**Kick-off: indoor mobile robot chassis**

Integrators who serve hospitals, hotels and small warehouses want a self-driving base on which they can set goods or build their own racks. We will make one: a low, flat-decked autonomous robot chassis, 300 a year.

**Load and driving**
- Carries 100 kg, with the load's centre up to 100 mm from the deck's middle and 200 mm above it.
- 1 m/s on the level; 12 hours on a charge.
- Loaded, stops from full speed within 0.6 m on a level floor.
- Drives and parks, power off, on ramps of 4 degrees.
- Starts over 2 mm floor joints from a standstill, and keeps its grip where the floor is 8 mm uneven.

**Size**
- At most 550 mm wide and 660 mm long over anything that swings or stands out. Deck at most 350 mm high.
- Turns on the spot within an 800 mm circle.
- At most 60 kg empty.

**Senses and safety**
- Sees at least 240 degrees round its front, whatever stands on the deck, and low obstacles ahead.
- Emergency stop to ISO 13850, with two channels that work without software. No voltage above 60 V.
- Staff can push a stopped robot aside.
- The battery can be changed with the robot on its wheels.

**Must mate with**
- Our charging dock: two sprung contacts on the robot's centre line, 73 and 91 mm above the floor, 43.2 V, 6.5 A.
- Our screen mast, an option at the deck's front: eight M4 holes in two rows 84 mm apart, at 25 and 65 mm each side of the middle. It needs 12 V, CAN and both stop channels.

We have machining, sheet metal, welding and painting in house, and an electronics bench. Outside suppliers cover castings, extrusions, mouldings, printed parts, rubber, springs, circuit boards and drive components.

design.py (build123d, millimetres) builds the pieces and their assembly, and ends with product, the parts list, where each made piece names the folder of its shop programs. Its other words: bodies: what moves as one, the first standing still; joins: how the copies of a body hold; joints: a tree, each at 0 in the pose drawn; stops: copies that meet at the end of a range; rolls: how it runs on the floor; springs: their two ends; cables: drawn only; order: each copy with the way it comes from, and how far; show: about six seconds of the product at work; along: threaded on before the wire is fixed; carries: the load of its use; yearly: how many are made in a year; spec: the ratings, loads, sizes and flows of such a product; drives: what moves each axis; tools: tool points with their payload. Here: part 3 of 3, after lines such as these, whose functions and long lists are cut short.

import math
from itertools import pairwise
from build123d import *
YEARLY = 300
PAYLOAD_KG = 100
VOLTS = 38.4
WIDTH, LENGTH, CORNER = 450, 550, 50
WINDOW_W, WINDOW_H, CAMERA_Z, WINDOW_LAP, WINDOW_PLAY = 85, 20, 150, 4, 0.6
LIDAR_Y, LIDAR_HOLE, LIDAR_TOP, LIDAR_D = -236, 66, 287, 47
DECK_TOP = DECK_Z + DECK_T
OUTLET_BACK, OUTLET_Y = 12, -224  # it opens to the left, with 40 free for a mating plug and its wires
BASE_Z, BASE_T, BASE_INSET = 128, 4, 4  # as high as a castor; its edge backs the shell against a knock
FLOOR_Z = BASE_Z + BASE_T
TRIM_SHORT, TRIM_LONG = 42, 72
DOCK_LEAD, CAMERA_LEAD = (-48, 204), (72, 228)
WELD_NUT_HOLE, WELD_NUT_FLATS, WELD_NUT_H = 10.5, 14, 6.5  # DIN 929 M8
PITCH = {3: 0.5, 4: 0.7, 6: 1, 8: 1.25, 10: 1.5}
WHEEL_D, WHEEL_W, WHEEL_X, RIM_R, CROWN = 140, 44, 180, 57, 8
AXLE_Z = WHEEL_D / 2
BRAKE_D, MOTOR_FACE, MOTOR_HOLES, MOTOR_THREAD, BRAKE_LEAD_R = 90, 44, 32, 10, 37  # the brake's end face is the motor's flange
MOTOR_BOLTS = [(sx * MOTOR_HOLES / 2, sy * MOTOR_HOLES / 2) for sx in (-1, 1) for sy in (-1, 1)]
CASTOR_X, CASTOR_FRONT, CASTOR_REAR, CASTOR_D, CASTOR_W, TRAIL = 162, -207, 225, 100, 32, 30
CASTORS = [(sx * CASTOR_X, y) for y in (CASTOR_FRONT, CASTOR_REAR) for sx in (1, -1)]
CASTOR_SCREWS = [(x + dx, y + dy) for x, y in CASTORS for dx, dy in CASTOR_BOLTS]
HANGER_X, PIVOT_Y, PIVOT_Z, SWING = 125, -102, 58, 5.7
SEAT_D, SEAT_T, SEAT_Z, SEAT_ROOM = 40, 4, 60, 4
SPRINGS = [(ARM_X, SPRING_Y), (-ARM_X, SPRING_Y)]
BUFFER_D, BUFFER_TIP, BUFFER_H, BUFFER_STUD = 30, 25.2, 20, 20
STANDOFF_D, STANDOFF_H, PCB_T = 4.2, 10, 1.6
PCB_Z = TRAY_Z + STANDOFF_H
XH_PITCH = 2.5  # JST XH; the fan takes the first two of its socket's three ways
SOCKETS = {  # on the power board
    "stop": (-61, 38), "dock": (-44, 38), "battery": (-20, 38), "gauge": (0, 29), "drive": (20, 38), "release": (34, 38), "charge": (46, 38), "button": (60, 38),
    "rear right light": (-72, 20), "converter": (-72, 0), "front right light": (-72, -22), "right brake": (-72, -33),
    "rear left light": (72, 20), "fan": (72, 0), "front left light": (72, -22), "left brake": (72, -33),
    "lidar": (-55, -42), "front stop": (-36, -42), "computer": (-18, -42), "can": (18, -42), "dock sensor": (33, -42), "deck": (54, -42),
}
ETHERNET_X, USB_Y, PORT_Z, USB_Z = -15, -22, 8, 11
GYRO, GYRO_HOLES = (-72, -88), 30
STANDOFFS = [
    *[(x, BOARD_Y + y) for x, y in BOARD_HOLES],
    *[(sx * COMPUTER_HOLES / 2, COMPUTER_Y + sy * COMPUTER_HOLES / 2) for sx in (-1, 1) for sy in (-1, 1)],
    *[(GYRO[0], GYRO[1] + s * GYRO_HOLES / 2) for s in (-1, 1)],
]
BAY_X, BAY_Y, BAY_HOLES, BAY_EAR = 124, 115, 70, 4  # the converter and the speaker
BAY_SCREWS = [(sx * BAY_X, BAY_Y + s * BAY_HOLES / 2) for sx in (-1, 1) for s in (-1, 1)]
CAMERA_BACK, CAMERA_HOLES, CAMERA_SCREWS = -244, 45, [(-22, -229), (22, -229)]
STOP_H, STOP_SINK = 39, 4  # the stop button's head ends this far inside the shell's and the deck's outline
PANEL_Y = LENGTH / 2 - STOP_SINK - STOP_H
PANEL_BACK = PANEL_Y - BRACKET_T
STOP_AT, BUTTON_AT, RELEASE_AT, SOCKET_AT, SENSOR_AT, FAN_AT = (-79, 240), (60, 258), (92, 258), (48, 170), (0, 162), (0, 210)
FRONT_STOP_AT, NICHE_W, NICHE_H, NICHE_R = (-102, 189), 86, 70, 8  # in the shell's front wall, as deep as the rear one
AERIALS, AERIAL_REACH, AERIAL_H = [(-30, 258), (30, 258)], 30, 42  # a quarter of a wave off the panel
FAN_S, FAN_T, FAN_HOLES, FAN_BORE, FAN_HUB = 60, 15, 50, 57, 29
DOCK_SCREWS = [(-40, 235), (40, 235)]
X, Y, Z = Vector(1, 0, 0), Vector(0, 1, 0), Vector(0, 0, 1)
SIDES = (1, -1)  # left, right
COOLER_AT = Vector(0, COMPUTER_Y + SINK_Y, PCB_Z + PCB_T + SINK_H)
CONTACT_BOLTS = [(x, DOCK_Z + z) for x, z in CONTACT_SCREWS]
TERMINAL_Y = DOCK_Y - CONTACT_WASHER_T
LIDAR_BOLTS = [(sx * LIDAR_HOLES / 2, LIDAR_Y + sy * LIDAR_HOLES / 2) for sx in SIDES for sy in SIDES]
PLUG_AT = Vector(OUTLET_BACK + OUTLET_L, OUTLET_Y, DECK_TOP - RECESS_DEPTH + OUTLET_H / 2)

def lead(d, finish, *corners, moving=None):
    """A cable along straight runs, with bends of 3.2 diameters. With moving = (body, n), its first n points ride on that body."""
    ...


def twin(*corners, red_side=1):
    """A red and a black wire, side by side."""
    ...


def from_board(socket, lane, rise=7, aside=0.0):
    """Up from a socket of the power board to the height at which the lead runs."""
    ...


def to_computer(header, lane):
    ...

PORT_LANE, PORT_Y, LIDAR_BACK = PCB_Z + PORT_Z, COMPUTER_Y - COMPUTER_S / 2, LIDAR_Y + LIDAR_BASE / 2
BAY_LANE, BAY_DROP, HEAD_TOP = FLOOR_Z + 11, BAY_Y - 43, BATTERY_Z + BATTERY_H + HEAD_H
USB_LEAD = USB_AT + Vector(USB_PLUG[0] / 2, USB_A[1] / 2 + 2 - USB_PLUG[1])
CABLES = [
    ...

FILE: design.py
    lead(5, "orange plastic", *from_board("charge", 254), *[(SOCKET_AT[0], PANEL_Y - 31, z) for z in (254, SOCKET_AT[1])], (SOCKET_AT[0], PANEL_Y - 14, SOCKET_AT[1])),
    lead(3, "grey plastic", *from_board("dock sensor", 262), (0, 50, 262), *[(0, PANEL_Y - 32, z) for z in (262, SENSOR_AT[1])], (0, PANEL_Y - 22, SENSOR_AT[1])),
    *twin(*from_board("fan", 275, aside=-XH_PITCH / 2), (10, 110, 275), (10, PANEL_BACK - 6, 275), (10, PANEL_BACK - 6, FAN_AT[1] + FAN_S / 2), red_side=-1),
    *[lead(2, "black plastic", (x, PANEL_Y - 12, z), *to_computer(f"aerial {k}", z)) for k, (x, z) in enumerate(AERIALS, 1)],
    # the dock's strips, 1.5 mm2 each
    *[
        lead(3, "orange plastic", (SOCKETS["dock"][0] + 2 * s, *from_board("dock", 0)[0][1:]), (SOCKETS["dock"][0] + 2 * s, from_board("dock", 0)[0][1], 252), (DOCK_LEAD[0] + 2 * s, DOCK_LEAD[1], 252),
             (DOCK_LEAD[0] + 2 * s, DOCK_LEAD[1], 112), (0, 225, z), (0, TERMINAL_Y - 2.3, z), (x + 16, TERMINAL_Y - 2.3, z))
        for s, (x, z) in zip((-1, 1), CONTACT_BOLTS)
    ],
    # converter in and out, speaker, cooler, gyro, serial link
    lead(4, "red plastic", *from_board("converter", 258), (-136, BAY_DROP, 258), (-136, BAY_DROP, BAY_LANE), (-136, BAY_Y - 29, BAY_LANE)),
    lead(4, "yellow plastic", (-112, BAY_Y - 29, BAY_LANE), (-112, BAY_DROP, BAY_LANE), (-112, BAY_DROP, 266), (-112, -55, 266), *to_computer("power", 266)),
    *twin((112, BAY_Y - 28, BAY_LANE), (112, BAY_DROP, BAY_LANE), (112, BAY_DROP, 266), (112, -55, 266), *to_computer("speaker", 266)),
    *twin((0, COOLER_AT.Y - FAN_S / 2, 255), *to_computer("cooler", 255)),
    lead(3, "grey plastic", (*GYRO, PCB_Z + PCB_T + 7), (*GYRO, 246), *to_computer("gyro", 246)),
    lead(3, "blue plastic", *from_board("computer", 246), *to_computer("serial", 246)),
    # front stop button, through the lidar's window in the bulkhead
    lead(4, "yellow plastic", *from_board("front stop", 256), (SOCKETS["front stop"][0], -115, 256), (-22, -150, 238), (-22, 42 - PANEL_Y, 238),
         *[(FRONT_STOP_AT[0] + 5, 42 - PANEL_Y, z) for z in (238, FRONT_STOP_AT[1] + 19)]),
    # lidar's network and supply, camera's USB 3, accessory lead
    lead(5, "blue plastic", (ETHERNET_X, PORT_Y, PORT_LANE), (ETHERNET_X, LIDAR_BACK, PORT_LANE)),
    lead(3, "black plastic", *from_board("lidar", 272), (-42, -40, 272), (-42, -115, 272), (15, -135, 250), (15, -170, 244), (15, -185, 234), (15, LIDAR_BACK, 234)),
    lead(3.5, "black plastic", USB_LEAD, USB_LEAD - 14 * Y, (CAMERA_LEAD[0], -152, CAMERA_LEAD[1]), (CAMERA_LEAD[0], -190, CAMERA_LEAD[1]),
         (CAMERA_LEAD[0], CAMERA_BACK - 12, 190), (CAMERA_LEAD[0], CAMERA_BACK - 12, CAMERA_Z), (45, CAMERA_BACK - 12, CAMERA_Z)),
    lead(5, "black plastic", *from_board("deck", 284), (54, -40, 284), (0, -110, 284), (0, -171, 284), *[(OUTLET_BACK - 16, y, PLUG_AT.Z) for y in (-200, OUTLET_Y)], (OUTLET_BACK, OUTLET_Y, PLUG_AT.Z)),
]


# ======================================================================== Product

def each(name, count, first=1):
    return [f"{name}-{k}" for k in range(first, first + count)]


def made(name, material, finish, **more):
    return {name: {"folder": name.lower().replace(" ", "_"), "material": material, "finish": finish, **more}}


def bought(sold_as, *parts):
    """The parts of one unit: name, material, finish, grams, and any threads."""
    return {name: {"bought": sold_as, "material": material, "finish": finish, "grams": grams, **({"threads": threads} if threads else {})} for name, material, finish, grams, *threads in parts}


def standard(sold_as, *names, **more):
    return {name: {"bought": sold_as, **more} for name in names}


def thread(d, start, end, male=False, pitch=None):
    start, end = [(0, 0, p) if isinstance(p, (int, float)) else p for p in (start, end)]
    return {"male": male, "d": d, "pitch": pitch or PITCH[d], "from": list(start), "to": list(end)}


def tapped(d, places, start, end, upright=False):
    """Tapped holes along z, or along y in an upright wall."""
    return [thread(d, (a, start, b), (a, end, b)) if upright else thread(d, (a, b, start), (a, b, end)) for a, b in places]


def put(copies, way, travel):
    return {"put": [copies] if isinstance(copies, str) else copies, "from": list(way), "travel": travel}


def steer(copies, *moves):
    """Put in by several straight moves, listed from its place outward."""
    return {"put": copies, "path": [list(move) for move in moves]}


def first(*copies):
    return {"put": list(copies)}


def group(name, steps, way, travel):
    return [{"group": name, "steps": steps}, put(f"@{name}", way, travel)]


STEEL, SHEET, PLATE, SPRING_STEEL = "mild steel S235", "steel DC01", "structural steel S355", "spring steel"
ALUMINIUM, SOFT_ALUMINIUM, BRASS, ACETAL = "aluminium 6061-T6", "aluminium 5052-H32", "brass C260", "acetal (POM)"
BLACK, WHITE, BLACKENED = "#1c1c1e paint", "#f0f0f0 paint", "blackened steel"
MOTOR = "hub servo motor 5.5 inch, 36 V 150 W, 5 N m rated, 9 peak, 1024-line encoder, Hall sensors, thermistor, spring-applied brake 8 N m, 36 V 12 W"
MOTOR_FIXED = [
    ("Motor axle", "steel C45", BLACKENED, 100), ("Motor stator", "electrical steel", "steel", 560), ("Motor winding", "copper", "copper", 260),
    ("Encoder board", "FR4", "green plastic", 8), ("Cover bearing inner ring", "bearing steel 100Cr6", "steel", 14), ("Hub bearing inner ring", "bearing steel 100Cr6", "steel", 10),
    ("Brake body", "steel", BLACKENED, 560, *tapped(6, MOTOR_BOLTS, -MOTOR_FACE, MOTOR_THREAD - MOTOR_FACE)), ("Brake coil", "copper", "copper", 110), ("Brake armature", "steel", "steel", 110),
]
MOTOR_TURNING = [
    ("Cover bearing outer ring", "bearing steel 100Cr6", "steel", 25), ("Hub bearing outer ring", "bearing steel 100Cr6", "steel", 20), ("Motor seal", "rubber NBR", "black rubber", 3),
    ("Encoder ring", "ferrite", "dark grey plastic", 6), ("Motor magnet ring", "steel and NdFeB", "nickel", 280), ("Motor hub", "aluminium A380", BLACK, 300),
    ("Motor cover", "aluminium A380", BLACK, 125), ("Tyre", "rubber", "black rubber", 260), ("Brake disc", "phenolic", "dark grey plastic", 25),
]
CORNERS = ["front left", "front right", "rear left", "rear right"]

PIECES = {
    **made("Base plate", STEEL, BLACK, threads=tapped(4, BAY_SCREWS + CAMERA_SCREWS + DOCK_SCREWS, FLOOR_Z, BASE_Z)),
    **made("Left web", STEEL, BLACK), **made("Right web", STEEL, BLACK),
    **made("Front bulkhead", STEEL, BLACK), **made("Rear bulkhead", STEEL, BLACK),
    **made("Side rail", STEEL, BLACK), **made("Wheel arch", STEEL, BLACK), **made("Tray ledge", STEEL, BLACK), **made("Pivot hanger", STEEL, BLACK),
    **made("Swing arm", PLATE, BLACK), **made("Spring seat", STEEL, BLACK), **made("Pivot boss", STEEL, BLACK), **made("Spring", SPRING_STEEL, BLACKENED),
    **made("Battery pad", "foam", "dark grey foam"),
    **made("Battery well", STEEL, BLACK), **made("Electronics tray", SOFT_ALUMINIUM, "aluminium"), **made("Power board", "FR4", "green plastic"),
    **made("Lidar cradle", STEEL, BLACK), **made("Camera bracket", STEEL, BLACK), **made("Rear panel", STEEL, BLACK),
    **made("Contact bracket", STEEL, BLACK), **made("Contact block", ACETAL, "black plastic"), **made("Contact strip", BRASS, "nickel"),
    **made("Shell", SHEET, WHITE), **made("Shelf", SHEET, WHITE), **made("Slot wall", SHEET, WHITE), **made("Shell tab", SHEET, WHITE), **made("Stop niche", SHEET, WHITE),
    **made("Camera window", "acrylic", "#181818 plastic"),  # black to the eye, clear to infrared
    **made("Corner lens", "PC", "#9fe6fa plastic"), **made("Cable duct", "PA12", "black plastic"),
    **made("Tower lid", SOFT_ALUMINIUM, BLACK), **made("Deck", ALUMINIUM, "#2a2a2c paint"), **made("Mast cover", SOFT_ALUMINIUM, "#2a2a2c paint"),

    **bought(MOTOR, *MOTOR_FIXED, *MOTOR_TURNING),
    **bought("swivel castor, top plate 92 x 64, 100 x 32 crowned polyurethane, 150 kg", ("Castor plate", "steel", BLACK, 225), ("Castor fork", "steel", BLACK, 290), ("Castor wheel", "rubber", "black rubber", 198)),
    **bought("battery pack LiFePO4 38.4 V 27 Ah, 12 cells, with protection board, charge gauge on CAN, thermistor, 30 A fuse and XT60 lead", ("Battery", "steel", "#27508f paint", 9500)),
    **bought("angled USB 3 type A plug, on the camera's lead", ("Camera plug", "PVC", "black plastic", 6)),
    **bought("two-channel hub motor servo drive 24-48 V, 2 x 15 A, 30 A peak, CAN, enable input with quick stop", ("Servo drive", "aluminium", "dark grey paint", 450)),
    **bought(
        "x86 navigation computer, nano-ITX, 12 V 20 W, 32 GB, wireless, with fan cooler", ("Computer board", "FR4", "#14506e plastic", 130),
        ("Computer heat sink", "aluminium", "aluminium", 160), ("Computer ports", "steel", "nickel", 30),
        ("Cooler frame", "PBT-GF30", "black plastic", 24), ("Cooler rotor", "PBT-GF30", "dark grey plastic", 17),
    ),
    **bought("gyro module, 6 axes, 5 V", ("Gyro", "FR4", "red plastic", 8)),
    **bought("potted DC converter 20-60 V to 12 V 5 A", ("Converter", "aluminium", "aluminium", 110)),
    **bought("boxed loudspeaker 4 ohm 3 W", ("Speaker", "ABS", "black plastic", 35)),
    **bought("lidar 270 degrees, 25 m, 905 nm, 12 V 2 W, Ethernet", ("Lidar", "PC", "#161616 plastic", 180, *tapped(3, [(x, y - LIDAR_Y) for x, y in LIDAR_BOLTS], 0, 8))),
    **bought("depth camera 79 x 63 degrees, USB 3, 5 V 2 W", ("Depth camera", "aluminium", "dark grey paint", 75, *tapped(3, [(s * CAMERA_HOLES / 2, 0) for s in SIDES], 0, 6))),
    **bought("flexible LED strip 12 V 1 W, blue, self-adhesive", ("Light strip", "silicone", "#d8f4ff plastic", 3)),
    **bought("latching plug, 8 ways, with self-adhesive holder and a mating plug with two stop-loop bridges", ("Accessory plug", "PA6", "black plastic", 5), ("Bridging plug", "PA6", "black plastic", 3)),
    **bought("axial fan 60 x 60 x 15, 12 V 1.6 W, 28 m3/h", ("Fan frame", "PBT-GF30", "black plastic", 24), ("Fan rotor", "PBT-GF30", "dark grey plastic", 17)),
    **bought(
        "emergency stop button 22 mm, 40 mm head, twist release, 2 NC", ("Stop button body", "PA6", "yellow plastic", 14, thread(22, -13, -0.5, True, 1.5)),
        ("Stop button head", "PA6", "red plastic", 14), ("Stop button nut", "PA6", "grey plastic", 4, thread(22, -8, -2, False, 1.5)), ("Stop button contacts", "PA6", "grey plastic", 28),
    ),
    **bought(
        "panel push button 19 mm, latching, flush, 5 A", ("Power button body", "stainless steel 304", "stainless steel", 22, thread(19, 0, -16, True, 1)),
        ("Power button cap", "stainless steel 304", "stainless steel", 4), ("Power button nut", "brass", "nickel", 4, thread(19, -2, -5, False, 1)),
    ),
    **bought(
        "panel push button 19 mm, momentary, flush, 5 A", ("Release button body", "stainless steel 304", "stainless steel", 22, thread(19, 0, -16, True, 1)),
        ("Release button cap", "stainless steel 304", "stainless steel", 4), ("Release button nut", "brass", "nickel", 4, thread(19, -2, -5, False, 1)),
    ),

    **bought(
        "GX aviation connector, 16 mm panel socket, 3 pins, 125 V, 7 A", ("Charge socket", "zinc", "nickel", 9.6, thread(16, 0, 11.5, True, 1)),
        ("Charge socket insert", "phenolic", "black plastic", 1.2), ("Charge socket pins", "brass", "brass", 1.4), ("Charge socket nut", "brass", "nickel", 1.4, thread(16, 2, 4, False, 1)),
    ),
    **bought("infrared dock receiver in an M12 barrel, 3.3 V", ("Dock sensor", "PC", "black plastic", 6, thread(12, 0, -22, True, 1)), ("Dock sensor nut", "PA6", "black plastic", 1, thread(12, 0, 3, False, 1))),
    **bought("right-angle aerial 2.4 and 5 GHz, panel mount, with pigtail", ("Aerial", "ABS", "black plastic", 9, thread(6, 0, -12, True, 0.75)), ("Aerial nut", "brass", "brass", 0.5, thread(6, 0, 2, False, 0.75))),
    **bought("shoulder screw 12 x 60, M10, ISO 7379, 12.9", ("Pivot screw", "alloy steel 12.9", BLACKENED, 76, thread(10, -3, -16, True))),
    **bought("flanged plain bush 12 x 14 x 12, flange 20, plastic", ("Pivot bush", "filled pa6 with solid lubricant", "dark grey plastic", 0.9)),
    **bought("rubber foot with stud 30 x 20, M8 x 20, 39 kg", ("Buffer stud", "zinc steel", "zinc steel", 16, thread(8, 0, BUFFER_STUD, True)), ("Buffer", "rubber", "black rubber", 13)),
    **bought("hexagon weld nut M8, DIN 929, unplated", ("Weld nut", STEEL, BLACK, 5.5, thread(8, -0.9, WELD_NUT_H))),
    **bought(f"self-adhesive EPDM edge trim for 3 mm sheet, {TRIM_SHORT} long", ("Short edge trim", "rubber EPDM", "black rubber", 1)),
    **bought(f"self-adhesive EPDM edge trim for 3 mm sheet, {TRIM_LONG} long", ("Long edge trim", "rubber EPDM", "black rubber", 1.7)),
    **bought("nylon snap grommet for a 35 mm hole, 29 bore, 4 mm panel", ("Floor grommet", "pa66", "black plastic", 2)),
    **bought("nylon snap grommet for a 35 mm hole, 29 bore, 3 mm panel", ("Wall grommet", "pa66", "black plastic", 1.9)),
    **bought("nylon snap grommet for a 20 mm hole, 14 bore, 3 mm panel", ("Camera grommet", "pa66", "black plastic", 1), ("Light grommet", "pa66", "black plastic", 1)),
    **bought("self-adhesive stand-off clip for a 6 mm cable, 15 high", ("Cable clip", "pa66", "white plastic", 0.8)),
    **bought("low-profile hole plug 20 mm, flat head 24, panel 2", ("Hole plug", "pa66", "#e6e6e6 plastic", 1)),
    **bought("ring terminal M3, 1.5 mm2", ("Ring terminal", "copper", "tin", 0.6)),
    **bought("self-adhesive sign 80 x 22, no sitting", ("Deck sign", "PVC", "yellow plastic", 0.7)),
    **bought("brass spacer sleeve 6 x 3.2 x 10", ("Contact sleeve", "brass", "nickel", 1.7)), **bought("large brass washer M3, ISO 7093", ("Contact washer", "brass", "nickel", 0.4)),
    **bought("thick washer M6, DIN 7349, captive on its screw", ("Shell washer", "steel", "zinc steel", 4.6)),
    # Screws that have no lock nut and cut no thread go in with medium threadlocker, which is not listed as a join
    **standard("CLINCH M6", "Well nut", "Deck nut", "Panel nut", "Tab nut"), **standard("CLINCH M4", "Cradle nut"),
    **standard("STANDOFF M3x10", "Standoff"), **standard("ISO7045 M3x6", "Board screw"),
    **standard("ISO4762 M8x16", "Castor screw", finish=BLACKENED), **standard("ISO4762 M6x20", "Rear deck screw", finish=BLACKENED),
    **standard("ISO4762 M6x12", "Well screw", "Panel screw"), **standard("ISO7380 M4x25", "Fan screw", finish=BLACKENED), **standard("ISO4762 M4x10", "Block screw"),
    **standard("ISO4762 M4x8", "Bay screw", "Contact bracket screw"),
    **standard("ISO4762 M4x6", "Tray screw", "Camera bracket screw"),
    **standard("ISO4762 M3x8", "Lidar screw"), **standard("ISO4762 M3x6", "Camera screw", "Drive screw"),
    **standard("ISO4762 M6x16", "Motor screw", "Shell screw", finish=BLACKENED), **standard("ISO7380 M4x6", "Shelf screw", finish=WHITE),
    **standard("ISO10642 M6x25", "Deck screw", finish=BLACKENED), **standard("ISO10642 M4x12", "Cover screw", finish=BLACKENED), **standard("ISO10642 M3x20", "Contact screw", finish="nickel"),
    **standard("TAPPING 3.5x13", "Lens screw", finish=WHITE), **standard("TAPPING 2.9x9.5", "Duct screw"),
    **standard("ISO7040 M10", "Pivot nut", finish=BLACKENED), **standard("ISO7089 M10", "Pivot washer", finish=BLACKENED),
    **standard("ISO10511 M4", "Fan nut"), **standard("ISO10511 M3", "Terminal nut"),
    "Carton": {"bought": "shipping carton 462 x 382 x 200", "material": "card", "finish": "#d2b089 paint", "grams": 600, "prop": True},
}


def arm_body(k):
    return [
        *[f"{name}-{k}" for name in ("Swing arm", "Spring seat", "Pivot boss", *[part[0] for part in MOTOR_FIXED])],
        f"Pivot bush-{k}", f"Pivot bush-{k + 2}", *each("Motor screw", 4, 4 * k - 3),
    ]


def castor_steps(k):
    """Its screws go in past the ends of the wheel's axle."""
    return [
        put([f"Castor {part}-{k}" for part in ("plate", "fork", "wheel")], -Z, 30),
        *[steer(each("Castor screw", 2, 4 * k - 2 + s), -30 * Z, 4 * s * X, -115 * Z) for s in SIDES],
    ]


def arm_steps(k, side, out):
    """An arm is built on the bench, lifted into its hanger against its spring and pinned. Nothing on it is adjusted."""
    return [
        *group(f"{side} arm", [
            first(f"Swing arm-{k}"), put(f"Spring seat-{k}", Z, 45), put(f"Pivot boss-{k}", -out, 40), put(f"Pivot bush-{k}", out, 15), put(f"Pivot bush-{k + 2}", -out, 15),
            put([f"{part[0]}-{k}" for part in MOTOR_FIXED + MOTOR_TURNING], out, 30), put(each("Motor screw", 4, 4 * k - 3), -out, 20), put(f"Spring-{k}", Z, 45),
        ], -Z, 120),
        put(f"Pivot screw-{k}", -out, 80), put(f"Pivot washer-{k}", out, 18), put(f"Pivot nut-{k}", out, 18),
    ]


def weld(piece, *others):
    return [[piece, other, "weld"] for other in others]


WEBS, BULKHEADS, RAILS = ["Left web-1", "Right web-1"], ["Front bulkhead-1", "Rear bulkhead-1"], each("Side rail", 2)
PLATE_NUTS = each("Weld nut", len(CASTOR_SCREWS + SPRINGS))
HANGER_NUTS = each("Weld nut", 2, len(PLATE_NUTS) + 1)

product = {
    "name": "Mobile robot chassis",
    "yearly": YEARLY,
    "pieces": PIECES,
    "bodies": {
        "frame": ["Base plate-1"],
        **{f"{side} arm": arm_body(k) for k, side in ((1, "left"), (2, "right"))},
        **{f"{side} wheel": [f"{part[0]}-{k}" for part in MOTOR_TURNING] for k, side in ((1, "left"), (2, "right"))},
        **{f"{corner} fork": [f"Castor fork-{k}"] for k, corner in enumerate(CORNERS, 1)},
        **{f"{corner} roller": [f"Castor wheel-{k}"] for k, corner in enumerate(CORNERS, 1)},
        "fan": ["Fan rotor-1"], "cooler": ["Cooler rotor-1"], "stop head": ["Stop button head-1"], "front stop head": ["Stop button head-2"], "power cap": ["Power button cap-1"], "release cap": ["Release button cap-1"],
    },
    "joins": [
        # MIG welds on the arms and stitches on the frame, whose nuts are projection welded; TIG seams, ground flush, on the shell, whose tabs are spot welded
        *weld("Base plate-1", *WEBS, *BULKHEADS, *RAILS, *each("Pivot hanger", 2), *each("Wheel arch", 2), *PLATE_NUTS),
        *weld("Pivot hanger-1", HANGER_NUTS[0]), *weld("Pivot hanger-2", HANGER_NUTS[1]),
        *weld(BULKHEADS[0], *WEBS, *RAILS, "Tray ledge-1"), *weld(BULKHEADS[1], *WEBS, *RAILS, "Tray ledge-2"),
        *weld(RAILS[0], "Wheel arch-1"), *weld(RAILS[1], "Wheel arch-2"),
        *weld("Swing arm-1", "Pivot boss-1", "Spring seat-1"), *weld("Swing arm-2", "Pivot boss-2", "Spring seat-2"),
        *weld("Shell-1", "Shelf-1", "Slot wall-1", "Stop niche-1", *each("Shell tab", 4)), *weld("Shelf-1", "Slot wall-1"),
        *[[nut, "Base plate-1", "press"] for nut in each("Well nut", 4)],
        *[[nut, sheet, "press"] for nut, sheet in zip(each("Deck nut", 6), [WEBS[1]] * 2 + [WEBS[0]] * 2 + [BULKHEADS[1]] * 2)],
        *[[nut, "Lidar cradle-1", "press"] for nut in each("Cradle nut", 4)], *[[nut, "Rear panel-1", "press"] for nut in each("Panel nut", 2)],
        *[[nut, tab, "press"] for nut, tab in zip(each("Tab nut", 4), each("Shell tab", 4))],
        *[[standoff, "Electronics tray-1", "press"] for standoff in each("Standoff", len(STANDOFFS))],
        *[[bush, f"Pivot boss-{k % 2 + 1}", "press"] for k, bush in enumerate(each("Pivot bush", 4))],
        *[[grommet, sheet, "snap"] for grommet, sheet in zip(each("Floor grommet", 3) + each("Wall grommet", 2) + ["Camera grommet-1"], ["Base plate-1"] * 3 + [BULKHEADS[1]] * 2 + [BULKHEADS[0]])],
        *[[grommet, BULKHEADS[1], "snap"] for grommet in each("Light grommet", 2)], *[[plug, "Shelf-1", "snap"] for plug in each("Hole plug", 3)],
        *[[clip, web, "glue"] for clip, web in zip(each("Cable clip", 4), 2 * WEBS)],
        *[[trim, sheet, "glue"] for trim, sheet in zip(each("Short edge trim", 5) + each("Long edge trim", 4), WEBS + [BULKHEADS[0]] * 3 + WEBS + [BULKHEADS[1]] * 2)],
        *[[pad, sheet, "glue"] for pad, sheet in zip(each("Battery pad", 12), ["Battery well-1"] * 8 + ["Electronics tray-1"] * 4)],
        *[[strip, lens, "glue"] for strip, lens in zip(each("Light strip", 4), each("Corner lens", 4))],
        ["Camera plug-1", "Computer ports-1", "press"],  # the socket's springs hold it, and a hand pulls it out
        ["Charge socket insert-1", "Charge socket-1", "press"], ["Camera window-1", "Shell-1", "glue"], ["Accessory plug-1", "Deck-1", "glue"], *[[sign, "Deck-1", "glue"] for sign in each("Deck sign", 2)], ["Carton-1", "Deck-1", "rests"],
    ],
    "joints": [
        *[joint for s, side in zip(SIDES, ("left", "right")) for joint in (
            {"name": f"{side} suspension", "type": "hinge", "on": "frame", "moves": f"{side} arm", "at": [s * HANGER_X, PIVOT_Y, PIVOT_Z], "axis": [1, 0, 0], "range": [-SWING, SWING]},
            {"name": f"{side} drive", "type": "hinge", "on": f"{side} arm", "moves": f"{side} wheel", "at": [s * WHEEL_X, 0, AXLE_Z], "axis": [1, 0, 0]},
        )],
        *[joint for corner, (x, y) in zip(CORNERS, CASTORS) for joint in (
            {"name": f"{corner} swivel", "type": "hinge", "on": "frame", "moves": f"{corner} fork", "at": [x, y, BASE_Z], "axis": [0, 0, 1]},
            {"name": f"{corner} castor", "type": "hinge", "on": f"{corner} fork", "moves": f"{corner} roller", "at": [x, y + TRAIL, CASTOR_D / 2], "axis": [1, 0, 0]},
        )],
        {"name": "fan", "type": "hinge", "on": "frame", "moves": "fan", "at": [FAN_AT[0], PANEL_BACK, FAN_AT[1]], "axis": [0, 1, 0]},
        {"name": "cooler", "type": "hinge", "on": "frame", "moves": "cooler", "at": list(COOLER_AT), "axis": [0, 0, 1]},
        {"name": "emergency stop", "type": "slide", "on": "frame", "moves": "stop head", "at": [STOP_AT[0], PANEL_Y + STOP_H, STOP_AT[1]], "axis": [0, -1, 0], "range": [0, 5]},
        {"name": "front emergency stop", "type": "slide", "on": "frame", "moves": "front stop head", "at": [FRONT_STOP_AT[0], -PANEL_Y - STOP_H, FRONT_STOP_AT[1]], "axis": [0, 1, 0], "range": [0, 5]},
        {"name": "power button", "type": "slide", "on": "frame", "moves": "power cap", "at": [BUTTON_AT[0], PANEL_Y + 2, BUTTON_AT[1]], "axis": [0, -1, 0], "range": [0, 2.5]},
        {"name": "brake release", "type": "slide", "on": "frame", "moves": "release cap", "at": [RELEASE_AT[0], PANEL_Y + 2, RELEASE_AT[1]], "axis": [0, -1, 0], "range": [0, 2.5]},
    ],
    "stops": [stop for k, side in ((1, "left"), (2, "right")) for stop in (
        {"joint": f"{side} suspension", "at": SWING, "between": [f"Swing arm-{k}", f"Buffer-{k}"]},
        {"joint": f"{side} suspension", "at": -SWING, "between": [f"Swing arm-{k}", f"Buffer-{k + 2}"]},
    )],
    "springs": [{"copy": f"Spring-{k}", "from": ["frame", [*at, BASE_Z]], "to": [f"{side} arm", [*at, SEAT_Z]]} for k, side, at in zip((1, 2), ("left", "right"), SPRINGS)],
    "drives": [
        {"joint": f"{side} drive", "by": [f"Motor stator-{k}", f"Motor magnet ring-{k}"], "rated": 5, "peak": 9, "speed": 820, "brake": True}
        for k, side in ((1, "left"), (2, "right"))
    ],
    "tools": [{"on": "Deck-1", "at": [0, 0, DECK_TOP], "payload_kg": PAYLOAD_KG}],
    "carries": [{"on": ["Deck-1"], "newtons": 9.81 * PAYLOAD_KG}],
    "rolls": {
        "along": [0, -1, 0],
        "wheels": [["left drive", "Tyre-1"], ["right drive", "Tyre-2"], *[[f"{corner} castor", f"Castor wheel-{k}"] for k, corner in enumerate(CORNERS, 1)]],
    },
    "cables": CABLES,
    "order": [
        first("Base plate-1"), put(PLATE_NUTS + each("Well nut", 4), Z, 10),
        *[step for k, nut in enumerate(HANGER_NUTS, 1) for step in group(f"hanger {k}", [first(f"Pivot hanger-{k}"), put(nut, Y, 10)], -Z, 20)],
        put(WEBS, Z, 20), put(RAILS, Z, 20), put(each("Wheel arch", 2), Z, 50),
        *group("front wall", [first(BULKHEADS[0]), put("Tray ledge-1", Y, 20)], Z, 180),
        *group("rear wall", [first(BULKHEADS[1]), put("Tray ledge-2", -Y, 20)], Z, 180),
        steer(each("Deck nut", 2), -10 * Z, -130 * X), steer(each("Deck nut", 2, 3), -10 * Z, 130 * X), steer(each("Deck nut", 2, 5), -10 * Z, 110 * Y),
        steer(["Floor grommet-1"], 60 * Z, 130 * X), steer(["Floor grommet-2"], 60 * Z, -130 * X), put("Floor grommet-3", Z, 12),
        put(each("Wall grommet", 2) + each("Light grommet", 2), Y, 12), put("Camera grommet-1", -Y, 12),
        steer(["Cable clip-1", "Cable clip-3"], 32 * X, 160 * Z), steer(["Cable clip-2", "Cable clip-4"], -32 * X, 160 * Z),
        put(each("Short edge trim", 5) + each("Long edge trim", 4), Z, 12),
        put(each("Buffer stud", 2) + each("Buffer", 2), -Z, 25), put(each("Buffer stud", 2, 3) + each("Buffer", 2, 3), -Y, 65),
        *arm_steps(1, "left", X), *arm_steps(2, "right", -X), *[step for k in (1, 2, 3, 4) for step in castor_steps(k)],
        steer(["Converter-1"], 50 * Z, -125 * X), steer(["Speaker-1"], 50 * Z, 125 * X), put(each("Bay screw", 4), Z, 15),
        put("Servo drive-1", Y, 40), put(each("Drive screw", 4), Y, 15),
        *group("camera", [first("Camera bracket-1"), put("Depth camera-1", -Y, 15), put(each("Camera screw", 2), Y, 12)], Z, 30), put(each("Camera bracket screw", 2), Z, 12),
        *group("rear panel", [
            first("Rear panel-1"), put(each("Panel nut", 2), Z, 8), put(["Fan frame-1", "Fan rotor-1"], -Y, 20), put(each("Fan screw", 4), Y, 30), put(each("Fan nut", 4), -Y, 12),
            *[step for name in ("Power", "Release") for step in (put([f"{name} button body-1", f"{name} button cap-1"], Y, 45), put(f"{name} button nut-1", -Y, 45))],
            put(["Charge socket-1", "Charge socket insert-1", "Charge socket pins-1"], -Y, 20), put("Charge socket nut-1", Y, 15), put("Dock sensor-1", Y, 30), put("Dock sensor nut-1", -Y, 25),
            put(["Stop button body-1", "Stop button head-1"], Y, 20), put("Stop button nut-1", -Y, 15), put("Stop button contacts-1", -Y, 10), put(each("Aerial", 2), Y, 30), put(each("Aerial nut", 2), -Y, 15),
        ], Y, 90), put(each("Panel screw", 2), -Z, 15),
        *group("contacts", [
            first("Contact block-1"), put(each("Contact sleeve", 4), Y, 15), put(each("Contact strip", 2), Y, 10), put(each("Contact screw", 4), Y, 25), put(each("Contact washer", 4), -Y, 10),
            put(each("Ring terminal", 2), -Y, 10), put(each("Terminal nut", 4), -Y, 10), put("Contact bracket-1", -Y, 20), put(each("Block screw", 2), Y, 20),
        ], -Z, 20), put(each("Contact bracket screw", 2), -Z, 15),
        *group("well", [first("Battery well-1"), put(each("Battery pad", 8), Z, 60)], -Z, 20), put(each("Well screw", 4), -Z, 15), put("Battery-1", Z, 215),
        *group("electronics", [
            first("Electronics tray-1"), put(each("Standoff", len(STANDOFFS)), -Z, 15), put(each("Battery pad", 4, 9), -Z, 10), put(["Power board-1", "Gyro-1"], Z, 15),
            put(["Computer board-1", "Computer heat sink-1", "Computer ports-1", "Cooler frame-1", "Cooler rotor-1"], Z, 15), put(each("Board screw", len(STANDOFFS)), Z, 12), put("Camera plug-1", X, 11),
        ], Z, 100), put(each("Tray screw", 4), Z, 12),
        *group("shell", [
            first("Shell-1"), *[step for k in (1, 2, 3, 4) for step in group(f"tab {k}", [first(f"Shell tab-{k}"), put(f"Tab nut-{k}", Z, 8)], Z, 180)],
            put("Stop niche-1", Y, 60), put("Shelf-1", Z, 60), put("Slot wall-1", Z, 60), put("Camera window-1", Y, 10), put(each("Hole plug", 3), Z, 12),
            put(["Stop button body-2", "Stop button head-2"], -Y, 60), put("Stop button nut-2", Y, 15), put("Stop button contacts-2", Y, 10),
            *[step for k, way in ((1, X - Y), (2, -X - Y)) for step in group(f"light {k}", [first(f"Corner lens-{k}"), put(f"Light strip-{k}", -Z, 20)], way.normalized(), 60)],
            put(each("Lens screw", 4), Z, 18),
            *group("lidar", [first("Lidar cradle-1"), put(each("Cradle nut", 4), -Z, 8), put("Lidar-1", Z, 50), put(each("Lidar screw", 4), -Z, 12)], -Z, 240), put(each("Shelf screw", 4), Z, 12),
        ], Z, 260), put(each("Shell washer", 4), -Z, 15), put(each("Shell screw", 4), -Z, 15),
        *group("lid", [
            first("Tower lid-1"), put("Cable duct-1", -Z, 15), put(each("Duct screw", 2), Z, 15), put(each("Corner lens", 2, 3), -Z, 15), put(each("Light strip", 2, 3), -Z, 20), put(each("Lens screw", 4, 5), Z, 18),
        ], Z, 40),
        put("Deck-1", Z, 30), put(each("Deck sign", 2), Z, 10), put(each("Deck screw", 4) + each("Rear deck screw", 2), Z, 30), put(["Accessory plug-1", "Bridging plug-1"], Z, 20), put("Mast cover-1", Z, 15), put(each("Cover screw", 4), Z, 18),
        put("Carton-1", Z, 30),
    ],
    "show": [
        {"light": True, "seconds": 0.5},
        {"move": {"roll": 450}, "seconds": 2},
        {"move": {f"{corner} swivel": 180 for corner in CORNERS}, "seconds": 1},
        {"move": {"roll": 0}, "seconds": 2},
    ],
    "spec": {
        "grams": 49000,
        "size": [WIDTH, None, None],  # the trailing castors and the carton stand beyond the body's length and height
        "volts": VOLTS, "watts": 86, "run_hours": 12,
    },
}
